**Kick-off: small tracked robot for ROS development**

University labs and robotics teams want a small tracked robot that drives between indoor waypoints under ROS, or by gamepad. We expect to build 50 a year. Buyers compare it with other mid-priced development platforms, so cost matters, but it is not the cheapest in its class.

**It must**
- carry 1 kg on top, with a clear patch of at least 100 x 60 mm for it
- run for two hours of mixed driving and computing, and recharge without being opened
- reach 0.25 m/s on a level floor
- turn on the spot on hard floors and short carpet, with the payload
- pass over floor cables and door strips 20 mm high without touching its belly
- run ROS on board, with Wi-Fi and at least three free USB sockets
- have a hand switch that cuts the drives

**Limits**
- 420 mm long, 340 mm wide, 380 mm high with everything raised
- 5 kg ready to drive, without payload
- dry indoor use, 10 to 35 °C

**Fits with**
Position comes from an ultrasonic beacon set that customers already use. One beacon rides on the robot; four more and a USB radio modem ship loose. The beacon's housing is 55 x 55 x 33 mm. It has two M3 threads in its underside, on a diagonal, 21.5 mm from its centre in both directions. It needs a free view sideways and upward: only radio antennas may stand higher than its underside. It takes a micro USB lead.

Customers will open the robot and change things, so ordinary hand tools must be enough. Processes and suppliers are open.

# The design

Front is -x and the left track lies at -y. Heights are above the floor.

**1. Turning on the spot sizes the drives**

Straight driving is easy; skidding round is not. I allow 4.2 kg for the robot plus 1 kg of payload, so 51 N. In the worst case it all rests under the four wheels, 120.5 mm ahead of or behind the middle.
- At a friction of 0.7 the floor resists with 0.7 x 51 x 0.1205 = 4.3 N m.
- The tracks are 248 mm apart, so each pulls 4.3 / 0.248 = 17.3 N.
- At the track's pitch radius of 54.15 mm that is 0.94 N m per drive. This is an upper bound, since a contact cannot spend all its friction sideways; I expect about 0.85 N m.

A brushed 11 W motor gives 17 mN m. Through a 1:100 planetary gearbox at 60% efficiency that makes 1.0 N m. At the same speed a 4 W motor would give about 0.4 N m and be overloaded in every turn. Current-limited bridges cap the peak at 1.45 N m. On carpet with a friction of 1.0 the bound is 1.34 N m, so little is left.

At 340 deg/s the track runs at 12 x 28.35 x 340/360 = 321 mm/s.

**2. Motors in opposite corners, because of the width**

A gearmotor with encoder is 104.6 mm long. From the tub's inner wall to the track's outer edge takes 66 mm a side. Two motors on one axle line would need 2 x 104.6 + 2 x 66 = 341 mm, over the 340 limit before any gap between them. So the left track is driven at the front and the right one at the rear. The tub is then 178 mm wide and the robot 305. Each side is the other turned half round, so both use the same parts.

**3. A track that keeps its pitch**

The track is moulded rubber, 57 mm wide, with a 4 mm band and 3 mm chevron lugs. Plain rubber would stretch off the teeth, so two layers of 0.8 mm polyester cord lie on the pitch circle, one each side of the holes. There are 29 holes and 12 teeth, which puts the axles (29 - 12)/2 = 8.5 pitches apart, or 241 mm.

Peak pull is 1.45 / 0.0541 = 27 N. It shifts about 13.4 N from one run to the other, so I set 15 N a run and the slack run stays taut.

The wheels are single 6 mm acetal discs whose teeth pass through the holes. They are light and cheap, but the band's edges are unsupported across its width; its hold in a turn is to be tested, with wider discs as the remedy.

**4. The gearbox must not carry the wheel**

The wheel's middle is 37.5 mm from the gearbox face, beyond the end of the 19.3 mm shaft. Two runs of 15 N and a quarter of the weight make √(30² + 12.75²) = 33 N. The gearbox is listed for 35 N, which leaves no margin with such an overhang.

So a turned housing on the wall holds a 6805 bearing 8 mm from the wheel's plane. The housing's bore fits the gearbox pilot directly, and the motor's own four screws clamp housing, wall and gearbox together. I estimate that the gearbox still sees 26 N in a turn.

**5. Idlers that slide and clamp**

Each idler runs on two bronze bushes on a fixed stainless axle. At the wall the M8 thread's core, about 6.5 mm, carries 33 N x 35 mm = 1.16 N m, or about 43 MPa. In a turn, 9 N sideways at the floor, 59 mm below the axle, takes it to about 53 MPa. Annealed 303 yields from about 190 MPa, but the nuts' preload adds to this, so their torque must be worked out.

The axle slides 16 mm in a slot. A flat strip with a finger tab pulls it out, and nuts on the axle and on an M5 stud clamp it. A jack screw would set tension more finely but adds parts for a rare adjustment.

**6. Power below, computing above**

The pack, drive board and converter cover about 14,800 mm². Computer and router need another 20,500 mm². Between the motors the tub's floor has 209 x 173 mm, or about 36,000, so a single level would leave no room for plugs, fuses and leads.

A 184 x 136 mm tray in the tub takes the power electrics and is built on the bench. A 280 x 228 x 6 mm ABS deck at 140 mm carries the computer and USB hub on top and the router underneath. It stands on four 105.5 mm posts and clears the tracks by 16 mm.

The beacon stands on two 45 mm posts, its underside at 185 mm. The tallest computer socket ends at 174.6 mm.

**7. Supply and leads**

- The pack holds 22.2 V x 2.6 Ah = 57.7 Wh and feeds the drive board through a 5 A fuse and the main switch.
- A 6 A converter gives 5 V to the computer (up to 4 A with everything on its USB sockets) and the router (1 A). Both barrel plugs carry 5 V, so swapping them does no harm.
- A keyed socket in the front wall charges the pack in place. A blocking diode keeps its pins dead.
- Battery, auxiliary, charger, motor and encoder leads each use another kind of keyed plug.
- Leads to the deck's top pass through one 46 x 18 mm slot. Apart from the antennas' own, no lead crosses a turning joint.

**8. Making 50 a year**

| Pieces | Material | Process |
|---|---|---|
| Tub, tensioners, battery bracket, router straps | 5052 sheet | laser, brake |
| Tray | 5052 sheet | laser, pressed-in fasteners |
| Hubs, bearing housings, deck and beacon posts | 6061 bar | turned |
| Idler axles | stainless 303 | turned from hexagon |
| Wheel discs, deck | acetal, ABS sheet | routed |
| Hub clamp | ABS sheet | laser |
| Hub posts | acetal | turned |
| Antenna brackets | 7075 | milled, coated |
| Tracks | natural rubber | compression moulded round cord |
| Drive board | FR4 | etched, components placed |
| Foam pads, battery mat | foam | laser |

Only the track needs a mould. Bought: gearmotors, bearings, bushes, track cord, pack, converter, fuses and their holders, switch, sockets, cables, computer, router, hub, antennas, beacon set and fasteners.

**9. Assembly and service**

1. Fit studs, tensioners and idlers to the empty tub, then the charging socket.
2. Screw in gearmotors and bearing housings. Slide in the drive wheels and tighten their set screws through the housings.
3. Work the tracks over the teeth, tension and clamp them. Snap in the switch.
4. Lower in the finished tray, screw it from below and wire it.
5. Stand the posts; build the deck, pass its leads through the slot and screw it down.
6. Fit the USB hub and its clamp, then the antennas.

Four screws and three plugs release the deck for service. A drive wheel's set screw is reached from between the wheels, but the wheel comes off only without its track.

**10. Check against the brief**

| Target | Verdict |
|---|---|
| 1 kg payload | Met: 10 N midway between two posts bends the deck about 0.3 mm, with only half its width counted |
| Clear patch 100 x 60 | Met: about 130 x 75 beside the computer |
| Two hours | To be tested: 57.7 Wh / 22 W = 2.6 h, but computer and router at full load take 17 W, or about 19 W with the converter's losses, so steady driving or hungry USB devices shorten it; above 28.8 W on average the pack must grow |
| Charging closed | Met |
| 0.25 m/s | Met at 22.2 V: 0.32; to be tested on a nearly empty pack |
| Turning, hard floor | Not shown yet: at a friction of 0.7 the floor takes up to 0.94 of 1.0 N m, before losses in the track. Measure these and gear lower if they need more; grippier floors to be tested |
| Turning, carpet | To be tested: up to 1.34 N m, before losses in the track, is within the 1.45 peak but over the rated 1.0. If the motors stall or overheat in repeated turns, fit stronger ones |
| 20 mm under the belly | Met for the belly: 23.8 below the lowest screw heads. The load on axles and cords is to be tested: the lower run has no rollers, so a strip between the wheels pushes on the band alone and tightens it. Pushed in 20 mm, the run needs 3.3 mm more length, far beyond the cords' stretch, so rollers or sprung idlers must be designed |
| ROS, Wi-Fi, three USB | Met for Wi-Fi and USB: four sockets free, all powered through the computer; ROS and gamepad driving to be tested |
| Hand switch | Met, in the rear wall |
| Ordinary hand tools | Met for opening and changing things: hex keys, spanners and a cross-head screwdriver; worn bearings and bushes need a press |
| 420 x 340 x 380 | Met: 359 x 305 x 339, antennas upright; 371 long with both idlers fully out |
| 5 kg | Met by estimate: 4.2 |
| Beacon fit and view | Met for the robot itself; an upright antenna shades up to about 10 degrees, and a payload over 45 mm high would shade more, so ask the buyer for its height |
| Dry, 10 to 35 °C | To be tested for heat |
| 50 a year, mid price | Processes suit; not costed, which is due before release |

**Still open:** there is no emergency stop button and no obstacle sensor; the buyer must say whether the hand switch is enough. Nothing is sealed. Track tension is set by feel, but 15 N a run needs a gauge. Each drive hub holds its shaft by one set screw on a flat, still to be proved at 1.45 N m.

design.py (build123d, millimetres) builds the pieces and their assembly, and ends with product, the parts list, where each made piece names the folder of its shop programs. Its other words: bodies: what moves as one, the first standing still; joins: how the copies of a body hold; joints: a tree, each at 0 in the pose drawn; holds_by: the pair that keeps a setting, or hand, or load; couples: gears, screws, belts and cables; rolls: how it runs on the floor; cables: drawn only; order: each copy with the way it comes from, and how far; show: about six seconds of the product at work; along: threaded on before the wire is fixed; beside: lies by the product; carries: the load of its use; yearly: how many are made in a year; spec: the ratings, loads, sizes and flows of such a product; drives: what moves each axis; tools: tool points with their payload. Part 1 of 3:

FILE: design.py
"""ROS tracked mobile robot with its ultrasonic beacon set. The front is -x, the left track lies at -y."""
from math import cos, pi, radians, sin, sqrt, tan

from build123d import *

UP = (Align.CENTER, Align.CENTER, Align.MIN)
DOWN = (Align.CENTER, Align.CENTER, Align.MAX)
FROM_X = (Align.MIN, Align.CENTER, Align.MIN)
BOTH = (1, -1)

# Holes and threads
M3_CLEAR, M4_CLEAR, M5_CLEAR, M8_CLEAR = 3.4, 4.5, 5.5, 8.4
TAP_DRILL = {3: 2.5, 4: 3.3}
THREAD_PITCH = {3: 0.5, 4: 0.7, 5: 0.8, 8: 1.25}
COUNTERSINK = {3: 6.8, 4: 9.1}
WHEEL_COUNTERSINK = 6.3  # ISO 15065, for cross-recessed M3 screws
DRILL_ANGLE = 118
SMA_D, SMA_PITCH = 6.35, 25.4 / 36  # 1/4-36 UNS of SMA connectors
USB_W, USB_H, USB_DEPTH = 12, 4.5, 9  # USB type A
MICRO_W, MICRO_H, MICRO_DEPTH = 6.9, 1.8, 5  # USB micro B
MICRO3_W = 12.2  # USB 3 micro B
RJ45_W, RJ45_H, RJ45_DEPTH = 11.7, 8, 12  # IEC 60603-7
LATCH_W, LATCH_T, LATCH_BARB, LATCH_AT = 6, 0.8, 0.5, 4  # the RJ45 latch
BARREL_D, BARREL_DEPTH = 5.5, 9  # 5.5 x 2.1 supply plug, for 5 V only
XT60_W, XT60_H, XT60_DEPTH, XT60_PITCH = 13.5, 6, 7, 7.2
XT60_BODY_W, XT60_BODY_H, XT60_PLUG_L, XT60_SOCKET_L = 15.5, 8, 9, 15
XT60_LUG_HOLES, XT60_LUG_T = 26, 3
PLUG_TIGHT = 0.04  # by so much a plug spreads its socket's contacts

# Running gear
WHEELBASE = 241
TRACK_GAUGE = 248
WHEEL_D, WHEEL_T = 104, 6
TEETH, TOOTH_H, TOOTH_ROOT, TOOTH_TIP, TOOTH_FILLET = 12, 5.5, 7, 1.5, 2.5
TRACK_W, BAND_T, LUG_H = 57, 4, 3
TRACK_HOLES, TRACK_HOLE_D = 29, 11
RUN_PITCHES = (TRACK_HOLES - TEETH) / 2
TRACK_PITCH = WHEELBASE / RUN_PITCHES
CORD_R, CORD_T, CORD_W = TEETH * TRACK_PITCH / (2 * pi), 0.8, 21  # the cords lie on the teeth's pitch circle
CORD_Y = (TRACK_W - CORD_W) / 2
LUG_T, LUG_NOSE, LUG_HEEL, LUG_NOSE_W, LUG_SHOULDER_W = 4, 9.5, -2.5, 22, 46
LUG_FALL, LUG_FALL_W, LUG_DRAFT = 2.2, 4, 16
AXLE_Z = WHEEL_D / 2 + BAND_T + LUG_H
WHEEL_SEAT_Y = (TRACK_GAUGE - WHEEL_T) / 2
WHEEL_PCD, WHEEL_SCREWS, WHEEL_SCREW_L, WHEEL_BORE = 20, 4, 12, 10.2
DRIVE_TURN, IDLER_TURN = (-30, -15), (15, 0)  # left, right

# Hubs, idler axle and drive bearing
HUB_FLANGE_D, HUB_FLANGE_T, HUB_NECK_D, HUB_CHAMFER = 27, 8.5, 16, 0.5
DRIVE_HUB_L, IDLER_HUB_L, HUB_PILOT_D, HUB_PILOT_L = 29, 21, 10, 4
SET_SCREW_Z, SET_SCREW_TURN, SET_SCREW_L = -22, 45, 5
BUSH_BORE, BUSH_D, BUSH_L, BUSH_TIGHT, END_PLAY = 8, 10, 15, 0.04, 0.2
BUSH_SIZED = 0.02  # the bores are sized after pressing to 8 F7, so that the axle's thread passes them
M8_WASHER_T, M8_NUT_T = 1.6, 6.8
AXLE_COLLAR = 2 * M8_WASHER_T + M8_NUT_T  # a nut between two washers, from the wall to the wheel
JOURNAL_D, AXLE_NECK = 7.96, AXLE_COLLAR + 2 * BUSH_L + 2 * END_PLAY
AXLE_HEAD_AF, AXLE_HEAD_T, AXLE_THREAD_D, AXLE_THREAD = 11, 4.5, 8, (-18, AXLE_COLLAR)
BEARING_BORE, BEARING_D, BEARING_W, BEARING_RING_D, BEARING_TIGHT = 25, 37, 7, 28.8, 0.01  # 6805
HOUSING_D, HOUSING_ROOM_D, HOUSING_FLOOR_T, SPIGOT_D, SPIGOT_L = 42, 34, 3, 22, 2.2
ACCESS_D, ACCESS_TURN = 10, 22.5

# Gearmotor
GEARBOX_D, GEARBOX_L, CAN_D, CAN_L, ENCODER_D, ENCODER_L = 32, 33.4, 31, 57, 32.2, 14.2
MOTOR_PILOT_D, MOTOR_PILOT_AF, MOTOR_PILOT_L, MOTOR_PCD, MOTOR_TAP_L = 20, 18, 3, 26, 5.5
MOTOR_PILOT_PLAY = 0.06
SHAFT_D, SHAFT_L, SHAFT_FLAT, SHAFT_FLAT_L = 6, 19.3, 5.5, 12
MOTOR_PLUG_Z, MOTOR_PLUG_TURN, MOTOR_PLUG_L, MOTOR_PLUG_H = -52, 125, 14, 7
MOTOR_WIRE_D, MOTOR_WIRE_X, MOTOR_WIRE_Y = 1.6, 16.7, 2
TIE_Z, TIE_W, TIE_T = -30, 2.5, 1

# Tub and tensioners
TUB_L, TUB_W, TUB_H, TUB_T, TUB_Z = 305, 178, 61, 2.5, 26
TUB_WAIST_H, TUB_WAIST_X, TUB_RAMP_X = 53, 96, 108
TUB_RELIEF, TUB_SEAM = 1, 0.2
TUB_PILOT_HOLE, TENSION_STUD_D = SPIGOT_D + 0.4, 5
WALL_OUT, WALL_IN, FLOOR_Z = TUB_W / 2, TUB_W / 2 - TUB_T, TUB_Z + TUB_T
HOUSING_L = WHEEL_SEAT_Y - HUB_FLANGE_T + BEARING_W - WALL_OUT
SET_SCREW_FROM_WALL, BUSH_Z = WHEEL_SEAT_Y + SET_SCREW_Z - WALL_OUT, WALL_OUT + AXLE_COLLAR + END_PLAY - WHEEL_SEAT_Y
TENSION_IN, TENSION_OUT, TENSION_STUD_X = 10, 6, 44.5
TENSIONER_L, TENSIONER_W, TENSIONER_TAB = 66, 22, 16
SWITCH_Y, JACK_Y, PANEL_Z, SWITCH_CUTOUT, JACK_HOLE = -42, 42, 54, (19.2, 22), 12.3
SWITCH_THROW, SWITCH_GUARD_H, SWITCH_DEPTH, SWITCH_TAB_L, SWITCH_TABS = 24, 6, 12, 7, 10
JACK_DEPTH, JACK_PINS = 12, 4  # GX12

# Tray and what it carries
THIN_T = 1.5
TRAY_L, TRAY_W, TRAY_R = 184, 136, 4
TRAY_Z = FLOOR_Z + THIN_T
TRAY_SCREWS = [(84 * a, 60 * b) for a in BOTH for b in BOTH]
CLINCH_HOLE, STUD_HOLE, STANDOFF_L = 4.2, 3, 8
PACK_W, PACK_L, PACK_H = 71, 111, 24  # six 18650 cells side by side, under their management board
PACK_LEADS_AT = (-24, 41)  # its leads leave near a corner, clear of the bracket and its tongue
PAD_L, PAD_W, PAD_T, PAD_FITTED = 60, 14, 3, 2
PACK_X, PACK_Y, PACK_Z = 39, -10, TRAY_Z + PAD_FITTED
BRACKET_W, BRACKET_FOOT, BRACKET_HOLES = 40, 13, (94, 24)
BRACKET_INSIDE_W, BRACKET_INSIDE_H = PACK_W + 2 * PAD_T, PACK_H + 2 * PAD_FITTED
BRACKET_TONGUE_W, BRACKET_TONGUE_H = 16, 14
BRACKET_TOP, PACK_PLUG_Y = TRAY_Z + BRACKET_INSIDE_H + THIN_T, PACK_Y + XT60_PLUG_L / 2
BRACKET_STUDS = [(PACK_X + a * BRACKET_HOLES[0] / 2, PACK_Y + b * BRACKET_HOLES[1] / 2) for a in BOTH for b in BOTH]
PLUG_STUDS = [(PACK_X + a * XT60_LUG_HOLES / 2, PACK_Y) for a in BOTH]
FUSE_STUDS = [(40, 57), (-6, 57)]
FUSE_X, FUSE_Z, FUSE_TABS, FUSE_TAB_H, FUSE_LUG_T = 21, 8.5, (7.5, 35), 12, 3
BOARD_L, BOARD_W, BOARD_T, BOARD_R, BOARD_HOLE = 64, 90, 1.6, 2, 3.2
BOARD_AT, BOARD_HOLES = (-46, -17), (56, 82)
BOARD_Z = FLOOR_Z + STANDOFF_L
BOARD_PLUGS = {"supply": (25, -8), "auxiliary": (-25, -8), "left motor": (-12, -37), "right motor": (12, -37),
               "left encoder": (-24, 7), "right encoder": (25, 10), "USB": (-30, 26), "charger": (24, 33)}
MOTOR_PITCH, POWER_PITCH, CHARGER_PITCH = 3.96, 3, 2  # JST VH, Micro-Fit, JST PH
SADDLE_W, SADDLE_L, SADDLE_OPENING, SADDLE_WALL = 17, 8, (14, 38), 1.5
SADDLES = [Pos(-17, 37, TRAY_Z) * Rot(0, 0, 90), Pos(106, SWITCH_Y - SWITCH_TABS / 2, FLOOR_Z) * Rot(0, 0, 90)]
CONVERTER_AT, CONVERTER_L, CONVERTER_W, CONVERTER_HOLES, CONVERTER_TERMINAL = (-47, 50), 50, 24, (43, 17), 21
BOARD_STANDOFFS = [(x + a * dx / 2, y + b * dy / 2) for (x, y), (dx, dy) in ((BOARD_AT, BOARD_HOLES), (CONVERTER_AT, CONVERTER_HOLES))
                   for a in BOTH for b in BOTH]

# Deck
DECK_L, DECK_W, DECK_T, DECK_TOP = 280, 228, 6, 140
DECK_Z = DECK_TOP - DECK_T
DECK_SLOT_AT, DECK_SLOT_L, DECK_SLOT_W = (-122, -68), 46, 18
POSTS = [(90 * a, 79 * b) for a in BOTH for b in BOTH]
POST_AF, POST_L, POST_TAP_L, POST_DRILL_L = 8, DECK_Z - FLOOR_Z, 13, 16

# Router and antennas
ROUTER_AT, ROUTER_L, ROUTER_W, ROUTER_H = (22.5, -27), 205, 74, 22
ROUTER_LAN_Y, ROUTER_DC_Y, ROUTER_PORT_Z, ROUTER_COAX_X = -10, 20, 8, 97
STRAPS_X, STRAP_W, STRAP_FOOT, STRAP_HOLES, STRAP_PLAY = (-69, 107), 14, 29, 122, 0.5
STRAP_SCREWS = [(x, ROUTER_AT[1] + b * STRAP_HOLES / 2) for x in STRAPS_X for b in BOTH]
ANTENNA_Y, ANTENNA_Z, ANTENNA_LEAN = 126, 130, (-21, -6)
MOUNT_X, MOUNT_LEAF_T, MOUNT_EAR_D, MOUNT_HOLE, MOUNT_TAPER, MOUNT_BLEND = 69.5, 3.5, 13, 6.5, 14, 6
MOUNT_FOOT_L, MOUNT_FOOT_T, MOUNT_FOOT_Y, MOUNT_SCREW_X, MOUNT_SCREW_Y = 18, 8, (7, 37), -9, (19, 31)
MOUNT_SCREWS = [(MOUNT_X + MOUNT_SCREW_X, b * (ANTENNA_Y - y)) for b in (-1, 1) for y in MOUNT_SCREW_Y]
SMA_NUT_T, SMA_BARREL_L, SMA_ENGAGED, SMA_FLAT, MOUNT_FLAT = 2, 13, 6, 5.9, 6.05
KNUCKLE_X, STEM_D, STEM_GAP, STEM_FLUTES, TONGUE_T, TONGUE_R = 34, 13, 0.5, 12, 5, 5
STEM_L, STEM_FLOOR = MOUNT_X - STEM_GAP - KNUCKLE_X, MOUNT_X + MOUNT_LEAF_T - SMA_BARREL_L - KNUCKLE_X
WHIP_L, WHIP_D, WHIP_FULL_L, WHIP_NECK_L, WHIP_NECK_D, WHIP_TIP_D = 209, 14, 108, 160, 8.2, 7

# Computer
COMPUTER_AT, COMPUTER_L, COMPUTER_W, COMPUTER_HOLES = (-79, -13), 64, 83, (58, 76)
COMPUTER_STANDOFF_D, COMPUTER_STANDOFF_L = 7, 14
COMPUTER_POSTS = [(COMPUTER_AT[0] + a * COMPUTER_HOLES[0] / 2, COMPUTER_AT[1] + b * COMPUTER_HOLES[1] / 2) for a in BOTH for b in BOTH]
COMPUTER_TOP = DECK_TOP + COMPUTER_STANDOFF_L + BOARD_T
COOLER_AT, COOLER_L, COOLER_W, COOLER_H, CHIP_H, FAN_D = (8, -9), 48, 50, 10, 3, 40
COOLER_PINS, COOLER_PIN_D, COOLER_PIN_H, COOLER_EAR_T = [(-17, -28.5), (0, 28.5)], 3, 9, 1.5
PORT_ROW_Y, HDMI_Y, DC_Y, DC_Z, LAN_Z, USB_Z = 26, -23, 5, 6, 10, (6.5, 15)
PORT_X = COMPUTER_L / 2 + 1
USB_PLUG_L, MICRO_PLUG_L, LAN_PLUG_L, DC_PLUG_L, DC_PLUG_LEG = 44, 19, 12, 11, 14
USB_GRIP = (15.5, 7.5, 30, USB_PLUG_L, 4.5)

# USB hub and its clamp
USB_HUB_AT, USB_HUB_W, USB_HUB_L, USB_HUB_H, USB_HUB_PORT_Z = (75, -10), 34, 126, 15.5, 8
USB_HUB_INLET, USB_HUB_PORTS, USB_HUB_BEACON_PORT, USB_HUB_LAMP = -50, (-25, 0, 25, 50), -4, -59.5
HUB_POSTS, HUB_POST_D, HUB_POST_L = [(48, -77), (70, 60)], 12, USB_HUB_H + PAD_FITTED
CLAMP_T, CLAMP_NOTCH, CLAMP_OUTLINE = 3, 6, [(36, -85), (91, -85), (91, 67), (60, 67), (60, -66), (36, -66)]

# Beacons and modem
BEACON_W, BEACON_BASE_H, BEACON_H, BEACON_R = 55, 14, 33, 2.5
HORN_D, HORN_WAIST_D, HORN_BLEND, HORN_REACH, GRILLE_D, GRILLE_DEPTH = 21, 19.5, 23, 27, 17.5, 2
BEACON_CORNER, BEACON_SCREW, BEACON_USB, BEACON_WINDOW = 20.5, 21.5, (-14, 10), (23.5, -19)
BEACON_RIM, SEAM_W = 1.2, 0.4
PIN_D, PIN_PITCH, PIN_H = 0.8, 2.54, 5
BEACON_AT, BEACON_POST_AF, BEACON_POST_L, BEACON_STUD_L = (2.5, -20), 6.5, 45, 7
BEACON_POST_TAP_L, BEACON_POST_DRILL_L, BEACON_RELIEF_D, BEACON_RELIEF_L = 8, 10.5, 2.3, 1
BEACON_POSTS = [(BEACON_AT[0] + a * BEACON_SCREW, BEACON_AT[1] + a * BEACON_SCREW) for a in (-1, 1)]
BEACON_Z = DECK_TOP + BEACON_POST_L
FLOOR_BEACONS = [(38.5, -322.5, 2), (-43, -305, 183), (46.5, -233, 181), (-35.5, -220.5, 183)]
MODEM_AT, MODEM_L, MODEM_W, MODEM_H, MODEM_ANTENNA, MODEM_PINS = (-20, -379, 3), 36, 33, 10, (-9, 6), (4.5, -9.5)
MODEM_LAMP = (14.5, 6)
STUB_NUT_L, STUB_L, STUB_D = 9.5, 45, 9.6


# ---------------------------------------------------------------- sections that several pieces share

def hexagon(across_flats):
    with BuildSketch() as sketch:
        RegularPolygon(across_flats / 2, 6, major_radius=False)
    return sketch.sketch


def half_section(points):
    """A turned piece's half section in the XZ plane, from (radius, z)."""
    with BuildSketch(Plane.XZ) as sketch:
        with BuildLine():
            Polyline(*points, close=True)
        make_face()
    return sketch.sketch


def tapped_bore(d, tap_depth, drill_depth):
    """(radius, depth) of a blind tapped hole, from its mouth to the drill's point."""
    core = TAP_DRILL[d] / 2
    return [(d / 2, 0), (d / 2, tap_depth), (core, tap_depth), (core, drill_depth), (0, drill_depth + core / tan(radians(DRILL_ANGLE / 2)))]


def hat_section(inside_w, inside_h, foot):
    """A strap of thin sheet in the XZ plane: feet on z = 0, all bends at one thickness inside."""
    a, t = inside_w / 2, THIN_T
    half = [(a, inside_h), (a, 0), (a + t + foot, 0), (a + t + foot, t), (a + t, t), (a + t, inside_h + t)]
    with BuildSketch(Plane.XZ) as sketch:
        with BuildLine():
            Polyline(*half, *[(-x, z) for x, z in reversed(half)], close=True)
        make_face()
        for corners, radius in (((half[0], half[4]), t), ((half[1], half[5]), 2 * t)):
            fillet([v for v in sketch.vertices() if any(abs(abs(v.X) - x) + abs(v.Y - z) < 0.01 for x, z in corners)], radius)
    return sketch.sketch


def grille(plane):
    """The openings in front of one ultrasonic transducer."""
    with BuildSketch(plane) as sketch:
        Circle(GRILLE_D / 2)
        Circle(6, mode=Mode.SUBTRACT)
        Circle(5)
        with PolarLocations(0, 3, angular_range=180):
            Rectangle(GRILLE_D + 1, 1, mode=Mode.SUBTRACT)
        Circle(2.5, mode=Mode.SUBTRACT)
        Circle(1.5)
    return sketch.sketch


def motor_cutout():
    """The wall's hole for a bearing housing's spigot, notched for the gearbox's four screws."""
    with BuildSketch() as sketch:
        Circle(TUB_PILOT_HOLE / 2)
        with PolarLocations(0, 2, 45, 180):
            SlotCenterToCenter(MOTOR_PCD, M3_CLEAR)
    return sketch.sketch


def track_stations():
    """(x, z, angle of the outward normal) at each hole of the track, from the top of the front wheel rearward."""
    stations, step, r = [], 360 / TEETH, WHEEL_D / 2
    for k in range(TRACK_HOLES):
        side, u = (1, k) if k < TRACK_HOLES / 2 else (-1, k - TRACK_HOLES / 2)
        angle = 90 - max(u - RUN_PITCHES, 0) * step
        x = -WHEELBASE / 2 + min(u, RUN_PITCHES) * TRACK_PITCH + r * cos(radians(angle))
        stations.append((side * x, side * r * sin(radians(angle)), angle if side > 0 else angle - 180))
    return stations


def station_plane(x, z, angle):
    c, s = cos(radians(angle)), sin(radians(angle))
    return Plane((x, 0, z), x_dir=(s, 0, -c), z_dir=(c, 0, s))


# ---------------------------------------------------------------- chassis

def make_tub():
    outside_r, axle_h = 2 * TUB_T, AXLE_Z - TUB_Z
    relief, cutout = outside_r + TUB_RELIEF, motor_cutout()
    with BuildPart() as tub:
        Box(TUB_L, TUB_W, TUB_H, align=UP)
        fillet(tub.edges().group_by(Axis.Z)[0], outside_r)
        with BuildPart(Plane.XY.offset(TUB_T), mode=Mode.SUBTRACT) as room:
            Box(TUB_L - 2 * TUB_T, 2 * WALL_IN, TUB_H, align=UP)
            fillet(room.edges().group_by(Axis.Z)[0], TUB_T)
        with GridLocations(TUB_L, TUB_W, 2, 2):  # bend reliefs
            Box(2 * relief, 2 * relief, relief, align=UP, mode=Mode.SUBTRACT)
        with GridLocations(TUB_L, 2 * WALL_IN - TUB_SEAM, 2, 2):
            Box(2 * relief, TUB_SEAM, TUB_H, align=UP, mode=Mode.SUBTRACT)
        with BuildSketch(Plane.XZ):
            Polygon((-TUB_WAIST_X, TUB_WAIST_H), (TUB_WAIST_X, TUB_WAIST_H), (TUB_RAMP_X, TUB_H), (-TUB_RAMP_X, TUB_H), align=None)
        extrude(amount=TUB_W, both=True, mode=Mode.SUBTRACT)
        with BuildSketch(*[Plane((0, b * WALL_OUT, axle_h), x_dir=(-b, 0, 0), z_dir=(0, b, 0)) for b in BOTH]):
            with Locations((-WHEELBASE / 2, 0)):  # motor face
                add(cutout)
            with Locations((WHEELBASE / 2 + (TENSION_OUT - TENSION_IN) / 2, 0)):  # idler slot
                SlotCenterToCenter(TENSION_IN + TENSION_OUT, M8_CLEAR)
            with Locations((WHEELBASE / 2 - TENSION_STUD_X, 0)):
                Circle(TENSION_STUD_D / 2)
        extrude(amount=-TUB_T, mode=Mode.SUBTRACT)
        with BuildSketch(Plane.YZ.offset(-TUB_L / 2)):  # charging socket
            with Locations((JACK_Y, PANEL_Z - TUB_Z)):
                Circle(JACK_HOLE / 2)
        extrude(amount=TUB_T, mode=Mode.SUBTRACT)
        with BuildSketch(Plane.YZ.offset(TUB_L / 2)):  # main switch
            with Locations((SWITCH_Y, PANEL_Z - TUB_Z)):
                Rectangle(*SWITCH_CUTOUT, rotation=90)
        extrude(amount=-TUB_T, mode=Mode.SUBTRACT)
        with BuildSketch():  # floor holes
            with Locations(*POSTS):
                Circle(M4_CLEAR / 2)
            with Locations(*TRAY_SCREWS):
                Circle(M3_CLEAR / 2)
        extrude(amount=TUB_T, mode=Mode.SUBTRACT)
    return tub.part


def make_tensioner():
    """Carries the idler's axle along the wall's slot; pulled by its tab"""
    with BuildPart() as tensioner:
        with BuildSketch(Plane.XZ) as side:
            Polygon((-TENSIONER_L, 0), (0, 0), (0, TUB_T), (TUB_T - TENSIONER_L, TUB_T), (TUB_T - TENSIONER_L, TENSIONER_TAB),
                    (-TENSIONER_L, TENSIONER_TAB), align=None)
            fillet(side.vertices().sort_by_distance((-TENSIONER_L, 0, 0))[0], 2 * TUB_T)
            fillet(side.vertices().sort_by_distance((TUB_T - TENSIONER_L, TUB_T, 0))[0], TUB_T)
        extrude(amount=TENSIONER_W / 2, both=True)
        fillet(tensioner.edges().filter_by(Axis.X).group_by(Axis.Z)[-1], TUB_T)
        Cylinder(TENSIONER_W / 2, TUB_T, align=UP)
        with BuildSketch():
            Circle(M8_CLEAR / 2)
            with Locations(((TENSION_IN - TENSION_OUT) / 2 - TENSION_STUD_X, 0)):
                SlotCenterToCenter(TENSION_IN + TENSION_OUT, M5_CLEAR)
        extrude(amount=TUB_T, mode=Mode.SUBTRACT)
    return tensioner.part


def make_track_cord():
    """One layer of cord, wound endless; a track has one from each edge to its row of holes"""
    with BuildPart() as cord:
        with BuildSketch(Plane.XZ):
            SlotCenterToCenter(WHEELBASE, 2 * CORD_R + CORD_T)
            SlotCenterToCenter(WHEELBASE, 2 * CORD_R - CORD_T, mode=Mode.SUBTRACT)
        extrude(amount=CORD_W / 2, both=True)
    return cord.part


def make_track():
    """Endless rubber band, cured round its cords, with one hole and one chevron lug to each pitch."""
    edge, nose, shoulder, half = TRACK_W / 2 + 3, LUG_NOSE_W / 2, LUG_SHOULDER_W / 2, LUG_T / 2
    chevron = [(LUG_NOSE + half, nose + 1), (LUG_HEEL + half, shoulder + 1), (LUG_HEEL + half, edge),
               (LUG_HEEL - half, edge), (LUG_HEEL - half, shoulder - 1), (LUG_NOSE - half, nose - 1)]
    planes, cord = [station_plane(*station) for station in track_stations()], make_track_cord()
    with BuildPart() as lug:  # LUG_T thick at half its height
        with BuildSketch(Plane.XY.offset(1)):
            Polygon(*[(x, -y) for x, y in reversed(chevron)], *chevron, align=None)
            offset(amount=(BAND_T + LUG_H / 2 - 1) * tan(radians(LUG_DRAFT)), kind=Kind.INTERSECTION)
        extrude(amount=BAND_T + LUG_H, taper=LUG_DRAFT)
    with BuildPart() as track:
        with Locations(*planes):
            add(lug.part)
        with BuildPart(mode=Mode.INTERSECT):  # the lugs fall away toward both edges
            with BuildSketch(Plane.XZ):
                SlotCenterToCenter(WHEELBASE, 2 * AXLE_Z)
            crown = extrude(amount=TRACK_W / 2, both=True)
            for face in crown.faces().filter_by(Plane.XZ):
                chamfer(face.edges(), LUG_FALL, LUG_FALL_W, reference=face)
        with BuildSketch(Plane.XZ):
            SlotCenterToCenter(WHEELBASE, WHEEL_D + 2 * BAND_T)
            SlotCenterToCenter(WHEELBASE, WHEEL_D, mode=Mode.SUBTRACT)
        extrude(amount=TRACK_W / 2, both=True)
        with BuildSketch(*planes):
            Circle(TRACK_HOLE_D / 2)
        extrude(amount=BAND_T + 1, both=True, mode=Mode.SUBTRACT)
        with GridLocations(0, 2 * CORD_Y, 1, 2):
            add(cord, mode=Mode.SUBTRACT)
    return track.part


def wheel_outline():
    r = WHEEL_D / 2
    root = sqrt(r ** 2 - (TOOTH_ROOT / 2) ** 2)
    with BuildSketch() as sketch:
        Circle(r)
        with PolarLocations(0, TEETH):
            Polygon((root - 1, 0), (root, -TOOTH_ROOT / 2), (r + TOOTH_H, -TOOTH_TIP / 2), (r + TOOTH_H, TOOTH_TIP / 2), (root, TOOTH_ROOT / 2), align=None)
        fillet([v for v in sketch.vertices() if Vector(v).length < r + 0.1], TOOTH_FILLET)
    return sketch.sketch


def make_wheel_disc():
    with BuildPart() as disc:
        extrude(wheel_outline(), WHEEL_T)
        with Locations(Plane.XY.offset(WHEEL_T)):
            Hole(WHEEL_BORE / 2)
            with PolarLocations(WHEEL_PCD / 2, WHEEL_SCREWS):
                CounterSinkHole(M3_CLEAR / 2, WHEEL_COUNTERSINK / 2, counter_sink_angle=90)
    return disc.part


def hub_outside(length, journal=None):
    """(radius, z) of a hub, from the end of its neck to the wheel's seat on z = 0; a bearing's journal is turned on its flange."""
    neck, flange, c = HUB_NECK_D / 2, HUB_FLANGE_D / 2, HUB_CHAMFER
    rim, shoulder = journal / 2 if journal else flange, BEARING_W - HUB_FLANGE_T
    return [(neck - c, -length), (neck, c - length), (neck, -HUB_FLANGE_T), (rim - c, -HUB_FLANGE_T), (rim, c - HUB_FLANGE_T),
            *([(rim, shoulder), (flange, shoulder)] if journal else []), (flange, -c), (flange - c, 0)]


def make_drive_hub():
    bore, pilot, c = SHAFT_D / 2, HUB_PILOT_D / 2, HUB_CHAMFER
    with BuildPart() as hub:
        revolve(half_section([(bore, c - DRIVE_HUB_L), (bore + c, -DRIVE_HUB_L), *hub_outside(DRIVE_HUB_L, BEARING_BORE + BEARING_TIGHT),
                              (pilot, 0), (pilot, HUB_PILOT_L - c), (pilot - c, HUB_PILOT_L), (bore, HUB_PILOT_L)]), Axis.Z)
        with PolarLocations(WHEEL_PCD / 2, WHEEL_SCREWS):
            Hole(3 / 2, HUB_FLANGE_T)
        with BuildSketch(Plane.YZ.rotated((0, 0, SET_SCREW_TURN))):  # M4 set screw on the shaft's flat
            with Locations((0, SET_SCREW_Z)):
                Circle(4 / 2)
        extrude(amount=HUB_NECK_D, mode=Mode.SUBTRACT)
    return hub.part


def make_idler_hub():
    bore, c = BUSH_D / 2, HUB_CHAMFER
    with BuildPart() as hub:
        revolve(half_section([(bore, c - IDLER_HUB_L), (bore + c, -IDLER_HUB_L), *hub_outside(IDLER_HUB_L), (bore + c, 0), (bore, -c)]), Axis.Z)
        with PolarLocations(WHEEL_PCD / 2, WHEEL_SCREWS):
            Hole(3 / 2, HUB_FLANGE_T)
    return hub.part


def housing_inside():
    """(radius, z) of the bearing housing's bores, from its mouth to the end of its spigot."""
    seat, room, pilot, c = BEARING_D / 2, HOUSING_ROOM_D / 2, MOTOR_PILOT_D / 2, HUB_CHAMFER
    return [(seat + c, HOUSING_L), (seat, HOUSING_L - c), (seat, HOUSING_L - BEARING_W), (room, HOUSING_L - BEARING_W),
            (room, HOUSING_FLOOR_T), (pilot, HOUSING_FLOOR_T), (pilot, 0.3 - SPIGOT_L), (pilot + 0.3, -SPIGOT_L)]


def make_bearing_housing():
    """Carries a drive wheel's bearing 8 inside the wheel's plane. It stands on the wall, z = 0; its spigot takes the gearbox's pilot"""
    outside, spigot, c = HOUSING_D / 2, SPIGOT_D / 2, HUB_CHAMFER
    with BuildPart() as housing:
        revolve(half_section([*housing_inside(), (spigot - 0.3, -SPIGOT_L), (spigot, 0.3 - SPIGOT_L), (spigot, 0), (outside - c, 0), (outside, c),
                              (outside, HOUSING_L - c), (outside - c, HOUSING_L)]), Axis.Z)
        with PolarLocations(MOTOR_PCD / 2, 4, 45):
            Cylinder(M3_CLEAR / 2, HOUSING_FLOOR_T, align=UP, mode=Mode.SUBTRACT)
        with BuildSketch(Plane.YZ.rotated((0, 0, ACCESS_TURN))):  # lets a key through to the hub's set screw
            with Locations((0, SET_SCREW_FROM_WALL)):
                Circle(ACCESS_D / 2)
        extrude(amount=HOUSING_D, mode=Mode.SUBTRACT)
    return housing.part


def make_idler_axle():
    """A plain journal that runs on as an M8 thread, whose crests pass the sized bushes; two nuts clamp it to the wall, whose outer face is z = 0."""
    top, journal, crest, (tip, run_out) = AXLE_NECK + AXLE_HEAD_T, JOURNAL_D / 2, AXLE_THREAD_D / 2, AXLE_THREAD
    with BuildPart() as axle:
        extrude(Plane.XY.offset(AXLE_NECK) * hexagon(AXLE_HEAD_AF), AXLE_HEAD_T)
        revolve(half_section([(0, AXLE_NECK), (AXLE_HEAD_AF, AXLE_NECK), (AXLE_HEAD_AF / 2 + 2, top - 2), (AXLE_HEAD_AF / 2, top), (0, top)]), Axis.Z, mode=Mode.INTERSECT)
        revolve(half_section([(0, tip), (crest - 0.8, tip), (crest, tip + 0.8), (crest, run_out - 0.5), (journal, run_out), (journal, AXLE_NECK), (0, AXLE_NECK)]), Axis.Z)
    return axle.part


def make_deck_post():
    bore = tapped_bore(4, POST_TAP_L, POST_DRILL_L)
    with BuildPart() as post:
        extrude(hexagon(POST_AF), POST_L)
        revolve(half_section([(0, 0), *bore]), Axis.Z, mode=Mode.SUBTRACT)
        revolve(half_section([(0, POST_L), *[(r, POST_L - depth) for r, depth in bore]]), Axis.Z, mode=Mode.SUBTRACT)
    return post.part


# ---------------------------------------------------------------- tray

def make_tray():
    """Takes the pressed-in nuts, studs and standoffs for all the power electrics"""
    with BuildPart() as tray:
        with BuildSketch():
            RectangleRounded(TRAY_L, TRAY_W, TRAY_R)
            with Locations(*TRAY_SCREWS, *BOARD_STANDOFFS):
                Circle(CLINCH_HOLE / 2, mode=Mode.SUBTRACT)
            with Locations(*BRACKET_STUDS, *FUSE_STUDS):
                Circle(STUD_HOLE / 2, mode=Mode.SUBTRACT)
        extrude(amount=THIN_T)
    return tray.part


def make_battery_bracket():
    with BuildPart() as bracket:
        extrude(hat_section(BRACKET_INSIDE_W, BRACKET_INSIDE_H, BRACKET_FOOT), BRACKET_W / 2, both=True)
        with BuildSketch(Plane.YZ) as ends:  # a tongue folded down over each end of the pack
            top, reach = BRACKET_INSIDE_H + THIN_T, PACK_L / 2 + PAD_T + THIN_T
            with Locations((0, top)):
                Rectangle(2 * reach, BRACKET_TONGUE_H, align=(Align.CENTER, Align.MAX))
            fillet(ends.vertices().group_by(Axis.Y)[-1], 2 * THIN_T)
            with Locations((0, top - THIN_T - BRACKET_TONGUE_H)):
                RectangleRounded(2 * (reach - THIN_T), 2 * BRACKET_TONGUE_H, THIN_T, mode=Mode.SUBTRACT)
        extrude(amount=BRACKET_TONGUE_W / 2, both=True)
        with GridLocations(*BRACKET_HOLES, 2, 2):
            Hole(M4_CLEAR / 2, THIN_T)
        with GridLocations(XT60_LUG_HOLES, 0, 2, 1):  # for the studs of the battery's plug
            Hole(STUD_HOLE / 2)
    return bracket.part


def make_foam_pad():
    with BuildPart() as pad:
        with BuildSketch():
            RectangleRounded(PAD_L, PAD_W, 2)
        extrude(amount=PAD_T)
    return pad.part


def make_battery_mat():
    with BuildPart() as mat:
        with BuildSketch():
            RectangleRounded(PACK_W, PACK_L, 2)
        extrude(amount=PAD_T)
    return mat.part


def make_drive_board():
    with BuildPart() as board:
        with BuildSketch():
            RectangleRounded(BOARD_L, BOARD_W, BOARD_R)
            with GridLocations(*BOARD_HOLES, 2, 2):
                Circle(BOARD_HOLE / 2, mode=Mode.SUBTRACT)
        extrude(amount=BOARD_T)
    return board.part


# ---------------------------------------------------------------- deck

def make_deck():
    with BuildPart() as deck:
        with BuildSketch():
            Rectangle(DECK_L, DECK_W)
            with Locations(DECK_SLOT_AT):
                SlotOverall(DECK_SLOT_L, DECK_SLOT_W, rotation=90, mode=Mode.SUBTRACT)
        extrude(amount=DECK_T)
        with Locations(Plane.XY.offset(DECK_T)):
            with Locations(*POSTS):
                CounterSinkHole(M4_CLEAR / 2, COUNTERSINK[4] / 2, counter_sink_angle=90)
            with Locations(*STRAP_SCREWS, *MOUNT_SCREWS):
                CounterSinkHole(M3_CLEAR / 2, COUNTERSINK[3] / 2, counter_sink_angle=90)
        with Locations(*[Location(at, (180, 0, 0)) for at in COMPUTER_POSTS + BEACON_POSTS + HUB_POSTS]):  # from below
            CounterSinkHole(M3_CLEAR / 2, COUNTERSINK[3] / 2, counter_sink_angle=90)
    return deck.part


def make_router_strap():
    with BuildPart() as strap:
        extrude(hat_section(ROUTER_W + 2 * STRAP_PLAY, ROUTER_H + PAD_FITTED, STRAP_FOOT), STRAP_W / 2, both=True)
        with GridLocations(STRAP_HOLES, 0, 2, 1):
            Hole(CLINCH_HOLE / 2, THIN_T)
    return strap.part


def bracket_outline():
    """The antenna bracket seen along the socket: a round ear that tapers into the foot."""
    r, half, far, taper = MOUNT_EAR_D / 2, MOUNT_FOOT_T / 2, MOUNT_FOOT_Y[1], radians(MOUNT_TAPER)
    x, y = r * sin(taper), r * cos(taper)
    waist = x + (y - half) / tan(taper)
    with BuildSketch() as sketch:
        with BuildLine():
            Polyline((x, -y), (waist, -half), (far, -half), (far, half), (waist, half), (x, y))
            ThreePointArc((x, y), (-r, 0), (x, -y))
        make_face()
        fillet(sketch.vertices().filter_by_position(Axis.X, waist - 0.1, waist + 0.1), MOUNT_BLEND)
    return sketch.sketch


def socket_hole():
    """The D-shaped hole of an SMA bulkhead socket, which keeps it from turning"""
    with BuildSketch() as sketch:
        Circle(MOUNT_HOLE / 2)
        with Locations((MOUNT_FLAT - MOUNT_HOLE / 2, 0)):
            Rectangle(MOUNT_HOLE, MOUNT_HOLE, align=(Align.MIN, Align.CENTER), mode=Mode.SUBTRACT)
        fillet(sketch.vertices().filter_by_position(Axis.X, 0, MOUNT_HOLE), 1.6)
    return sketch.sketch


def make_antenna_bracket():
    """The same both ways up, so that it serves either side of the deck."""
    with BuildPart() as bracket:
        extrude(Plane.YZ.offset(-MOUNT_FOOT_L) * bracket_outline(), MOUNT_FOOT_L + MOUNT_LEAF_T, dir=(1, 0, 0))
        with Locations((0, MOUNT_FOOT_Y[0], 0)):  # room for the antenna's coupling
            Box(MOUNT_FOOT_L, 2 * MOUNT_EAR_D, 2 * MOUNT_EAR_D, align=(Align.MAX, Align.MAX, Align.CENTER), mode=Mode.SUBTRACT)
        extrude(Plane.YZ * socket_hole(), MOUNT_LEAF_T, dir=(1, 0, 0), mode=Mode.SUBTRACT)
        with Locations(*[(MOUNT_SCREW_X, y) for y in MOUNT_SCREW_Y]):  # M3
            Hole(3 / 2)
    return bracket.part


def make_hub_clamp():
    with BuildPart() as clamp:
        with BuildSketch() as plan:
            Polygon(*CLAMP_OUTLINE, align=None)
            fillet(plan.vertices(), 1.5)
            with Locations(*HUB_POSTS):
                Circle(M3_CLEAR / 2, mode=Mode.SUBTRACT)
            with Locations(POSTS[1]):  # lets a key through to the deck screw below
                Circle(CLAMP_NOTCH / 2, mode=Mode.SUBTRACT)
        extrude(amount=CLAMP_T)
    return clamp.part


def make_hub_post():
    with BuildPart() as post:
        Cylinder(HUB_POST_D / 2, HUB_POST_L, align=UP)
        Hole(3 / 2)
    return post.part


def stud_outside():
    """(radius, z) of the M3 stud on a beacon post, from its root."""
    relief, top = BEACON_RELIEF_D / 2, BEACON_POST_L + BEACON_STUD_L
    return [(relief, BEACON_POST_L), (relief, BEACON_POST_L + BEACON_RELIEF_L), (1.5, BEACON_POST_L + BEACON_RELIEF_L), (1.5, top - 0.4), (1.1, top)]


def make_beacon_post():
    with BuildPart() as post:
        extrude(hexagon(BEACON_POST_AF), BEACON_POST_L)
        revolve(half_section([(0, BEACON_POST_L), *stud_outside(), (0, BEACON_POST_L + BEACON_STUD_L)]), Axis.Z)
        revolve(half_section([(0, 0), *tapped_bore(3, BEACON_POST_TAP_L, BEACON_POST_DRILL_L)]), Axis.Z, mode=Mode.SUBTRACT)
    return post.part


# ---------------------------------------------------------------- bought: drive and power

def make_gearmotor():
    """32 mm planetary gearbox and brushed motor; the mounting face lies on z = 0."""
    with BuildPart() as motor:
        Cylinder(GEARBOX_D / 2, GEARBOX_L, align=DOWN)
        chamfer(motor.edges().filter_by(GeomType.CIRCLE), 0.5)
        with Locations((0, 0, -GEARBOX_L)):
            Cylinder(CAN_D / 2, CAN_L, align=DOWN)
        with Locations((0, 0, 13 - GEARBOX_L - CAN_L)):
            with PolarLocations(CAN_D / 2, 2):
                Box(3, 10, 4, mode=Mode.SUBTRACT)  # cooling slots
        with BuildSketch():
            Circle((MOTOR_PILOT_D - MOTOR_PILOT_PLAY) / 2)
            Rectangle(MOTOR_PILOT_AF, MOTOR_PILOT_D, mode=Mode.INTERSECT)
        extrude(amount=MOTOR_PILOT_L)
        with PolarLocations(MOTOR_PCD / 2, 4, 45):
            Hole(3 / 2, MOTOR_TAP_L)
        revolve(half_section([(0, MOTOR_PILOT_L), (3.02, MOTOR_PILOT_L), (3.02, -8), (9.1, -8), (9.1, -12.1), (0, -12.1)]), Axis.Z, mode=Mode.SUBTRACT)
    return motor.part


def make_motor_shaft():
    """The gearbox's output shaft on its last planet carrier."""
    r = SHAFT_D / 2 - 0.01
    with BuildPart() as shaft:
        revolve(half_section([(0, -12.05), (9, -12.05), (9, -8.05), (r, -8.05), (r, SHAFT_L - 0.4), (r - 0.4, SHAFT_L), (0, SHAFT_L)]), Axis.Z)
        with Locations((SHAFT_FLAT - SHAFT_D / 2, 0, SHAFT_L - SHAFT_FLAT_L)):
            Box(SHAFT_D, SHAFT_D, SHAFT_FLAT_L, align=FROM_X, mode=Mode.SUBTRACT)
    return shaft.part


def make_encoder():
    with BuildPart() as cap:
        with Locations((0, 0, -GEARBOX_L - CAN_L)):
            Cylinder(ENCODER_D / 2, ENCODER_L, align=DOWN)
        fillet(cap.edges().sort_by(Axis.Z)[0], 1.5)
    return cap.part


def make_motor_plug():
    """The keyed two-pole plug of the motor's leads, on the side of the can."""
    with BuildPart() as plug:
        with Locations((CAN_D / 2 - 1, 0, MOTOR_PLUG_Z)):
            Box(MOTOR_PLUG_H + 1, 9, MOTOR_PLUG_L, align=(Align.MIN, Align.CENTER, Align.CENTER))
            Box(MOTOR_PLUG_H + 2.5, 3, 8, align=(Align.MIN, Align.CENTER, Align.CENTER))
        Cylinder(CAN_D / 2, GEARBOX_L + CAN_L, align=DOWN, mode=Mode.SUBTRACT)
    return plug.part


def make_cable_tie():
    """Straps a motor's two leads to its gearbox"""
    r, tip, half = GEARBOX_D / 2, MOTOR_WIRE_X + MOTOR_WIRE_D / 2, MOTOR_WIRE_Y + MOTOR_WIRE_D / 2
    lift = radians(35)
    with BuildPart() as tie:
        with BuildSketch():
            with BuildLine():
                Polyline((r * cos(lift), -r * sin(lift)), (tip, -half), (tip, half), (r * cos(lift), r * sin(lift)))
                ThreePointArc((r * cos(lift), r * sin(lift)), (-r, 0), (r * cos(lift), -r * sin(lift)))
            inside = make_face()
            offset(amount=TIE_T)
            add(inside, mode=Mode.SUBTRACT)
        extrude(amount=TIE_W / 2, both=True)
        with Locations((0, -r - TIE_T / 2)):
            Box(4.5, 4, 4.5, align=(Align.CENTER, Align.MAX, Align.CENTER))
    return tie.part


def make_wire_saddle():
    """A clip on a sticky foot that keeps the harness in its lane"""
    low, high = SADDLE_OPENING
    with BuildPart() as saddle:
        with BuildSketch(Plane.XZ):
            with Locations((0, (low + high) / 2)):
                RectangleRounded(SADDLE_W, high - low + 2 * SADDLE_WALL, 2 + SADDLE_WALL)
                RectangleRounded(SADDLE_W - 2 * SADDLE_WALL, high - low, 2, mode=Mode.SUBTRACT)
            with Locations((0, high)):
                Rectangle(0.8, 4 * SADDLE_WALL, mode=Mode.SUBTRACT)
            Rectangle(4, low, align=(Align.CENTER, Align.MIN))
        extrude(amount=2, both=True)
        Box(SADDLE_W, SADDLE_L, 2, align=UP)
    return saddle.part


def make_bush():
    with BuildPart() as bush:
        Cylinder((BUSH_D + BUSH_TIGHT) / 2, BUSH_L, align=UP)
        chamfer(bush.edges().filter_by(GeomType.CIRCLE), 0.3)
        Hole((BUSH_BORE + BUSH_SIZED) / 2)
    return bush.part


def make_bearing_ring(bore, outside):
    with BuildPart() as ring:
        Cylinder(outside / 2, BEARING_W, align=UP)
        Hole(bore / 2)
        chamfer([e for e in ring.edges().filter_by(GeomType.CIRCLE) if round(2 * e.radius, 2) in (BEARING_BORE, BEARING_D)], 0.3)
    return ring.part


def make_battery():
    with BuildPart() as pack:
        Box(PACK_W, PACK_L, PACK_H, align=UP)
        fillet(pack.edges().filter_by(Axis.Y), 2)
    return pack.part


def make_battery_socket():
    """The XT60 socket on the pack's leads; its mouth lies on z = 0."""
    with BuildPart() as socket:
        Box(XT60_BODY_W, XT60_BODY_H, XT60_SOCKET_L, align=DOWN)
        chamfer(socket.edges().filter_by(Axis.Z).group_by(Axis.X)[0], 1.5)
        Box(XT60_W, XT60_H, XT60_DEPTH, align=DOWN, mode=Mode.SUBTRACT)
    return socket.part


def make_battery_plug():
    """An XT60 plug with two lugs, which lie on its -y face."""
    with BuildPart() as plug:
        Box(XT60_BODY_W, XT60_BODY_H, XT60_PLUG_L, align=UP)
        chamfer(plug.edges().filter_by(Axis.Z).group_by(Axis.X)[0].sort_by(Axis.Y)[-1], 1.5)
        Box(XT60_W, XT60_H + PLUG_TIGHT, XT60_DEPTH, align=DOWN)
        with BuildSketch(Plane.XZ.offset(XT60_BODY_H / 2)):
            with Locations((0, XT60_PLUG_L / 2)):
                SlotCenterToCenter(XT60_LUG_HOLES, XT60_PLUG_L - 1)
                with GridLocations(XT60_LUG_HOLES, 0, 2, 1):
                    Circle(M3_CLEAR / 2, mode=Mode.SUBTRACT)
        extrude(amount=-XT60_LUG_T)
    return plug.part


def make_fuse_holder():
    with BuildPart() as holder:
        with Locations((-5, 0)):
            Box(42, 10, FUSE_LUG_T, align=FROM_X)
        Hole(M3_CLEAR / 2)
        with Locations((FUSE_X, 0)):
            with GridLocations(15, 0, 2, 1):
                Box(4, 6.4, FUSE_Z + 1.3, align=UP)
        with Locations((FUSE_X, 0, FUSE_Z)):
            Cylinder(2.5, 20, rotation=(0, 90, 0), mode=Mode.SUBTRACT)
        with Locations(*[(x, 0) for x in FUSE_TABS]):
            Box(0.8, 4.8, FUSE_TAB_H, align=UP)
    return holder.part


def make_fuse():
    with BuildPart() as fuse:  # IEC 60127, 5 x 20
        Cylinder(2.3, 20, rotation=(0, 90, 0))
        with GridLocations(15, 0, 2, 1):
            Cylinder(2.5, 5, rotation=(0, 90, 0))
    return fuse.part


def make_converter():
    with BuildPart() as converter:
        Box(CONVERTER_L, CONVERTER_W, BOARD_T, align=UP)
        with GridLocations(*CONVERTER_HOLES, 2, 2):
            Hole(BOARD_HOLE / 2)
        with GridLocations(2 * CONVERTER_TERMINAL, 0, 2, 1):
            Box(7, 10, BOARD_T + 9, align=UP)
        with GridLocations(24, 0, 2, 1):
            Cylinder(4, BOARD_T + 10, align=UP)
        Box(12, 12, BOARD_T + 7, align=UP)
    return converter.part


def make_switch():
    """A snap-in rocker switch whose collar stands higher than its rocker; the collar bears on the wall at z = 0."""
    high, wide = (size - 0.2 for size in SWITCH_CUTOUT)
    with BuildPart() as switch:
        Box(high, wide, SWITCH_DEPTH, align=DOWN)
        with BuildSketch():
            RectangleRounded(high + 4, wide + 4, 2)
        extrude(amount=SWITCH_GUARD_H)
        with Locations((0, 0, -SWITCH_DEPTH)):
            with GridLocations(SWITCH_TABS, SWITCH_TABS, 2, 2):
                Box(0.8, 4.8, SWITCH_TAB_L, align=DOWN)
        with GridLocations(high, 0, 2, 1):  # two sprung catches hook behind the wall
            Box(4, 9, SWITCH_DEPTH - 1.5, align=DOWN, mode=Mode.SUBTRACT)
        with BuildSketch(Plane.XZ):
            edge, root = high / 2, 1.5 - SWITCH_DEPTH
            Polygon((edge - 0.8, root), (edge, root), (edge, -6.5), (edge + 0.7, -TUB_T), (edge, -TUB_T), (edge, -1), (edge - 0.8, -1), align=None)
            mirror(about=Plane.YZ)
        extrude(amount=4, both=True)
        with Locations((0, 0, -4)):
            Box(high - 5.5, wide - 4, SWITCH_GUARD_H + 4, align=UP, mode=Mode.SUBTRACT)
        Cylinder(1.02, wide - 1, rotation=(90, 0, 0), mode=Mode.SUBTRACT)
    return switch.part


def make_switch_rocker():
    """It rocks on its pin, which lies along y at the origin."""
    with BuildPart() as rocker:
        with BuildSketch(Plane.XZ):
            Polygon((-5.5, -1.5), (5.5, -1.5), (5.5, 3.4), (0, 2.4), (-5.5, 3.4), align=None)
        extrude(amount=SWITCH_CUTOUT[1] / 2 - 2.2, both=True)
        Cylinder(1, SWITCH_CUTOUT[1] - 1.4, rotation=(90, 0, 0))
    return rocker.part


def make_jack():
    """A keyed GX12 panel socket with two pins; its flange bears on the wall at z = 0."""
    with BuildPart() as jack:
        revolve(half_section([(0, -8), (6, -8), (6, 0), (7.5, 0), (7.5, 2), (6, 2), (6, 7), (4.6, 7), (4.6, 0), (0, 0)]), Axis.Z)
        with Locations((0, 4.6)):
            Box(1.6, 2, 7, align=UP)
        with Locations((0, 0, -JACK_DEPTH)):
            with GridLocations(JACK_PINS, 0, 2, 1):
                Cylinder(0.6, JACK_DEPTH + 4.5, align=UP)
    return jack.part


# ---------------------------------------------------------------- bought: computer, router, hub, plugs

def make_computer():
    """The board's upper face lies on z = 0."""
    with BuildPart() as board:
        with BuildSketch():
            RectangleRounded(COMPUTER_L, COMPUTER_W, 2)
            with GridLocations(*COMPUTER_HOLES, 2, 2):
                Circle(BOARD_HOLE / 2, mode=Mode.SUBTRACT)
        extrude(amount=-BOARD_T)
        with Locations(COOLER_AT):
            Box(30, 30, CHIP_H, align=UP)
            with Locations((4, -3.5 - COOLER_W / 2)):
                Box(23, 4.5, 6, align=UP)  # pin header
            with Locations(*COOLER_PINS):
                Hole(COOLER_PIN_D / 2, BOARD_T)
        with Locations((-PORT_X, DC_Y)):
            Box(13, 9, 11, align=FROM_X)
        with Locations((-PORT_X, DC_Y, DC_Z)):
            Cylinder(BARREL_D / 2, 2 * BARREL_DEPTH, rotation=(0, 90, 0), mode=Mode.SUBTRACT)
    return board.part


def make_heat_sink():
    with BuildPart() as sink:
        with BuildSketch():
            RectangleRounded(COOLER_L, COOLER_W, 3)
        extrude(amount=COOLER_H)
        with BuildSketch():  # ears for the push pins
            with Locations(*COOLER_PINS):
                RectangleRounded(7, 9, 2)
                Circle(COOLER_PIN_D / 2, mode=Mode.SUBTRACT)
        extrude(amount=COOLER_EAR_T)
        with Locations((0, 0, 2)):
            Cylinder(FAN_D / 2, COOLER_H, align=UP, mode=Mode.SUBTRACT)
            with GridLocations(0, 4, 1, 9):
                Box(COOLER_L, 2, COOLER_H, align=UP, mode=Mode.SUBTRACT)
    return sink.part


def make_cooler_pin():
    r, under, top = COOLER_PIN_D / 2, -CHIP_H - BOARD_T - COOLER_EAR_T, COOLER_PIN_H - CHIP_H - COOLER_EAR_T
    with BuildPart() as pin:
        revolve(half_section([(0, under - 3), (1, under - 3), (r + 0.5, under), (r, under), (r, 0), (r + 0.5, 0), (r + 0.5, top - 1.2),
                              (2 * r, top - 1.2), (2 * r, top), (0, top)]), Axis.Z)
    return pin.part

def make_fan():
    with BuildPart() as fan:
        with BuildSketch():
            RectangleRounded(COOLER_L, COOLER_W, 3)
            Circle(FAN_D / 2 - 3, mode=Mode.SUBTRACT)
            with PolarLocations(FAN_D / 4, 3):
                Rectangle(FAN_D / 2, 3)
        extrude(amount=2.5)
        with Locations((0, 0, 2.5)):  # clips over the sink's sides
            with GridLocations(2 * 7, COOLER_W + 1, 2, 2):
                Box(4, 1, 8, align=DOWN)
        with Locations((0, 0, 2.5)):
            Cylinder(9, 9, align=DOWN)
        with Locations((0, 0, -3.5)):
            with PolarLocations(13, 9):
                Box(11, 1, 5, rotation=(30, 0, 0))
    return fan.part


def make_socket(length, width, height, mouth, levels):
    """A shielded socket on the board; its mouths open toward -x at x = 0."""
    with BuildPart() as socket:
        Box(length, width, height, align=FROM_X)
        with Locations(*[(0, 0, z) for z in levels]):
            Box(2 * mouth[2], mouth[0], mouth[1], mode=Mode.SUBTRACT)
    return socket.part


def make_plug(tongue, width, height, grip_l, length, tail_d, tight=PLUG_TIGHT, ribs=0):
    """A moulded plug: its tongue points to -x from x = 0, its strain relief to +x."""
    with BuildPart() as plug:
        with BuildSketch(Plane.YZ):
            RectangleRounded(width, height, height / 4)
        extrude(amount=grip_l)
        with Locations(Plane.YZ.offset(grip_l)):
            Cone(height / 2 - 0.3, tail_d / 2, length - grip_l, align=UP)
        for k in range(ribs):
            with BuildSketch(Plane.YZ.offset(length - 3 * (k + 1))):
                Circle(height)
                Circle(tail_d / 2 - 0.2, mode=Mode.SUBTRACT)
            extrude(amount=1, mode=Mode.SUBTRACT)
        Box(tongue[2], tongue[0], tongue[1] + tight, align=(Align.MAX, Align.CENTER, Align.CENTER))
    return plug.part


def latch_barb():
    """The catch of an RJ45 plug whose tongue points to -x from x = 0, with its lead-in toward the tip."""
    with BuildPart() as barb:
        with BuildSketch(Plane.XZ):
            Polygon((-LATCH_AT - 3, RJ45_H / 2), (-LATCH_AT, RJ45_H / 2), (-LATCH_AT, RJ45_H / 2 + LATCH_BARB), align=None)
        extrude(amount=LATCH_W / 2, both=True)
    return barb.part


def make_ethernet_plug():
    with BuildPart() as plug:
        add(make_plug((RJ45_W, RJ45_H, RJ45_DEPTH), 12, 8.4, 3, LAN_PLUG_L, 5.5, tight=0))
        with Locations((0, 0, RJ45_H / 2)):
            Box(RJ45_DEPTH - 1, LATCH_W + 1, 2 * LATCH_T, align=(Align.MAX, Align.CENTER, Align.MAX), mode=Mode.SUBTRACT)
        with Locations((-1, 0, RJ45_H / 2)):
            Box(RJ45_DEPTH - 2, LATCH_W, LATCH_T, align=(Align.MAX, Align.CENTER, Align.MAX))
        add(latch_barb())
        with BuildSketch(Plane.XZ):  # the boot's hood over the latch
            Polygon((8, 2), (7.5, 7), (5, 9.5), (0.5, 9.5), (0.5, 8), (4, 7.5), (5, 6), (5, 2), align=None)
        extrude(amount=2, both=True)
    return plug.part


def rj45_mouth():
    """The room for an RJ45 plug, open toward -x at x = 0, with the recess that its latch catches in."""
    with BuildPart() as mouth:
        Box(2 * RJ45_DEPTH, RJ45_W, RJ45_H)
        with Locations((LATCH_AT, 0, RJ45_H / 2)):
            Box(4, LATCH_W + 0.5, LATCH_BARB + 0.2, align=FROM_X)
    return mouth.part


def make_ethernet_socket():
    with BuildPart() as socket:
        Box(28, 16, 17, align=FROM_X)
        with Locations((0, 0, LAN_Z)):
            add(rj45_mouth(), mode=Mode.SUBTRACT)
    return socket.part


def make_supply_plug():
    """Angled barrel plug: the barrel points to -x, the lead leaves toward +y."""
    with BuildPart() as plug:
        with Locations(Plane.YZ):
            Cylinder((BARREL_D + PLUG_TIGHT) / 2, BARREL_DEPTH, align=DOWN)
            Cylinder(5, DC_PLUG_L, align=UP)
        with Locations((DC_PLUG_L / 2, 0)):
            Cone(4.5, 3, DC_PLUG_LEG, align=UP, rotation=(-90, 0, 0))
    return plug.part


def make_router():
    with BuildPart() as router:
        Box(ROUTER_L, ROUTER_W, ROUTER_H, align=UP)
        fillet(router.edges().filter_by(Axis.X), 1.5)
        with Locations((-ROUTER_L / 2, 0, ROUTER_PORT_Z)):  # ports
            with Locations((0, ROUTER_LAN_Y)):
                add(rj45_mouth(), mode=Mode.SUBTRACT)
            with Locations((0, ROUTER_DC_Y)):
                Cylinder(BARREL_D / 2, 2 * BARREL_DEPTH, rotation=(0, 90, 0), mode=Mode.SUBTRACT)
    return router.part


def make_usb_hub():
    with BuildPart() as hub:
        Box(USB_HUB_W, USB_HUB_L, USB_HUB_H, align=UP)
        fillet(hub.edges().filter_by(Axis.Z), 2)
        with Locations(*[(USB_HUB_W / 2, y, USB_HUB_PORT_Z) for y in USB_HUB_PORTS], (-USB_HUB_W / 2, USB_HUB_BEACON_PORT, USB_HUB_PORT_Z)):
            Box(2 * USB_DEPTH, USB_W, USB_H, mode=Mode.SUBTRACT)
        with Locations((USB_HUB_W / 2, USB_HUB_INLET, USB_HUB_PORT_Z)):  # the upstream socket, for the computer's lead
            Box(2 * MICRO_DEPTH, MICRO3_W, MICRO_H, mode=Mode.SUBTRACT)
        with Locations((USB_HUB_W / 2, USB_HUB_LAMP, USB_HUB_H - 4)):
            Cylinder(1.2, 1.2, rotation=(0, 90, 0))
    return hub.part


# ---------------------------------------------------------------- bought: antennas, beacons, modem

def make_bulkhead():
    """SMA bulkhead socket of a coaxial pigtail, with a flat along its barrel; its shoulder lies on z = 0."""
    with BuildPart() as socket:
        revolve(half_section([(0, -SMA_BARREL_L), (SMA_D / 2, -SMA_BARREL_L), (SMA_D / 2, 0), (4, 0), (4, 4.5), (1.8, 4.5), (1.8, 12), (0, 12)]), Axis.Z)
        extrude(Plane.XY.offset(4.5) * hexagon(8), 5)
        with Locations((0, SMA_FLAT - SMA_D / 2)):
            Box(SMA_D, SMA_D, SMA_BARREL_L, align=(Align.CENTER, Align.MIN, Align.MAX), mode=Mode.SUBTRACT)
    return socket.part


def make_antenna_stem():
    """The knuckle's pin lies along y at the origin; the coupling points to +x, and its skirt covers the socket's nut."""
    with BuildPart() as stem:
        with BuildSketch(Plane.XZ):
            Circle(TONGUE_R)
            Rectangle(STEM_L / 2, 2 * TONGUE_R, align=(Align.MIN, Align.CENTER))
        extrude(amount=TONGUE_T / 2, both=True)
        Cylinder(1.5, WHIP_D - 1, rotation=(90, 0, 0))
        with BuildSketch(Plane.XY):
            r, mouth, sleeve = STEM_D / 2, STEM_FLOOR + SMA_ENGAGED, STEM_L - 11
            Polygon((7.5, 0), (STEM_FLOOR, 0), (STEM_FLOOR, SMA_D / 2), (mouth, SMA_D / 2), (mouth, r - 1.5), (STEM_L, r - 1.5), (STEM_L, r - 0.7),
                    (STEM_L - 0.7, r), (sleeve, r), (sleeve, r - 1), (sleeve - 1, r - 1), (sleeve - 1, r), (8.5, r), (7.5, r - 0.7), align=None)
        revolve(axis=Axis.X)
        with BuildSketch(Plane.YZ.offset(sleeve)):  # finger grip
            with PolarLocations(r + 0.4, STEM_FLUTES, 15):
                Circle(0.9)
        extrude(amount=STEM_L - sleeve - 2, mode=Mode.SUBTRACT)
    return stem.part


def make_antenna_whip():
    r, neck, tip = WHIP_D / 2, WHIP_NECK_D / 2, WHIP_TIP_D / 2
    with BuildPart() as whip:
        with BuildSketch(Plane.XZ):
            with BuildLine():
                RadiusArc((0, -r), (r, 0), -r)
                Line((r, 0), (r, WHIP_FULL_L))
                Spline((r, WHIP_FULL_L), (neck, WHIP_NECK_L), tangents=((0, 1), (-0.012, 1)))
                Line((neck, WHIP_NECK_L), (tip, WHIP_L - tip))
                RadiusArc((tip, WHIP_L - tip), (0, WHIP_L), -tip)
                Line((0, WHIP_L), (0, -r))
            make_face()
        revolve(axis=Axis.Z)
        with Locations((-TONGUE_R - 0.03, 0, TONGUE_R + 0.03)):
            Box(2 * WHIP_D, TONGUE_T + 0.06, 2 * WHIP_D, align=(Align.MIN, Align.CENTER, Align.MAX), mode=Mode.SUBTRACT)
        Cylinder(1.52, 2 * WHIP_D, rotation=(90, 0, 0), mode=Mode.SUBTRACT)
    return whip.part
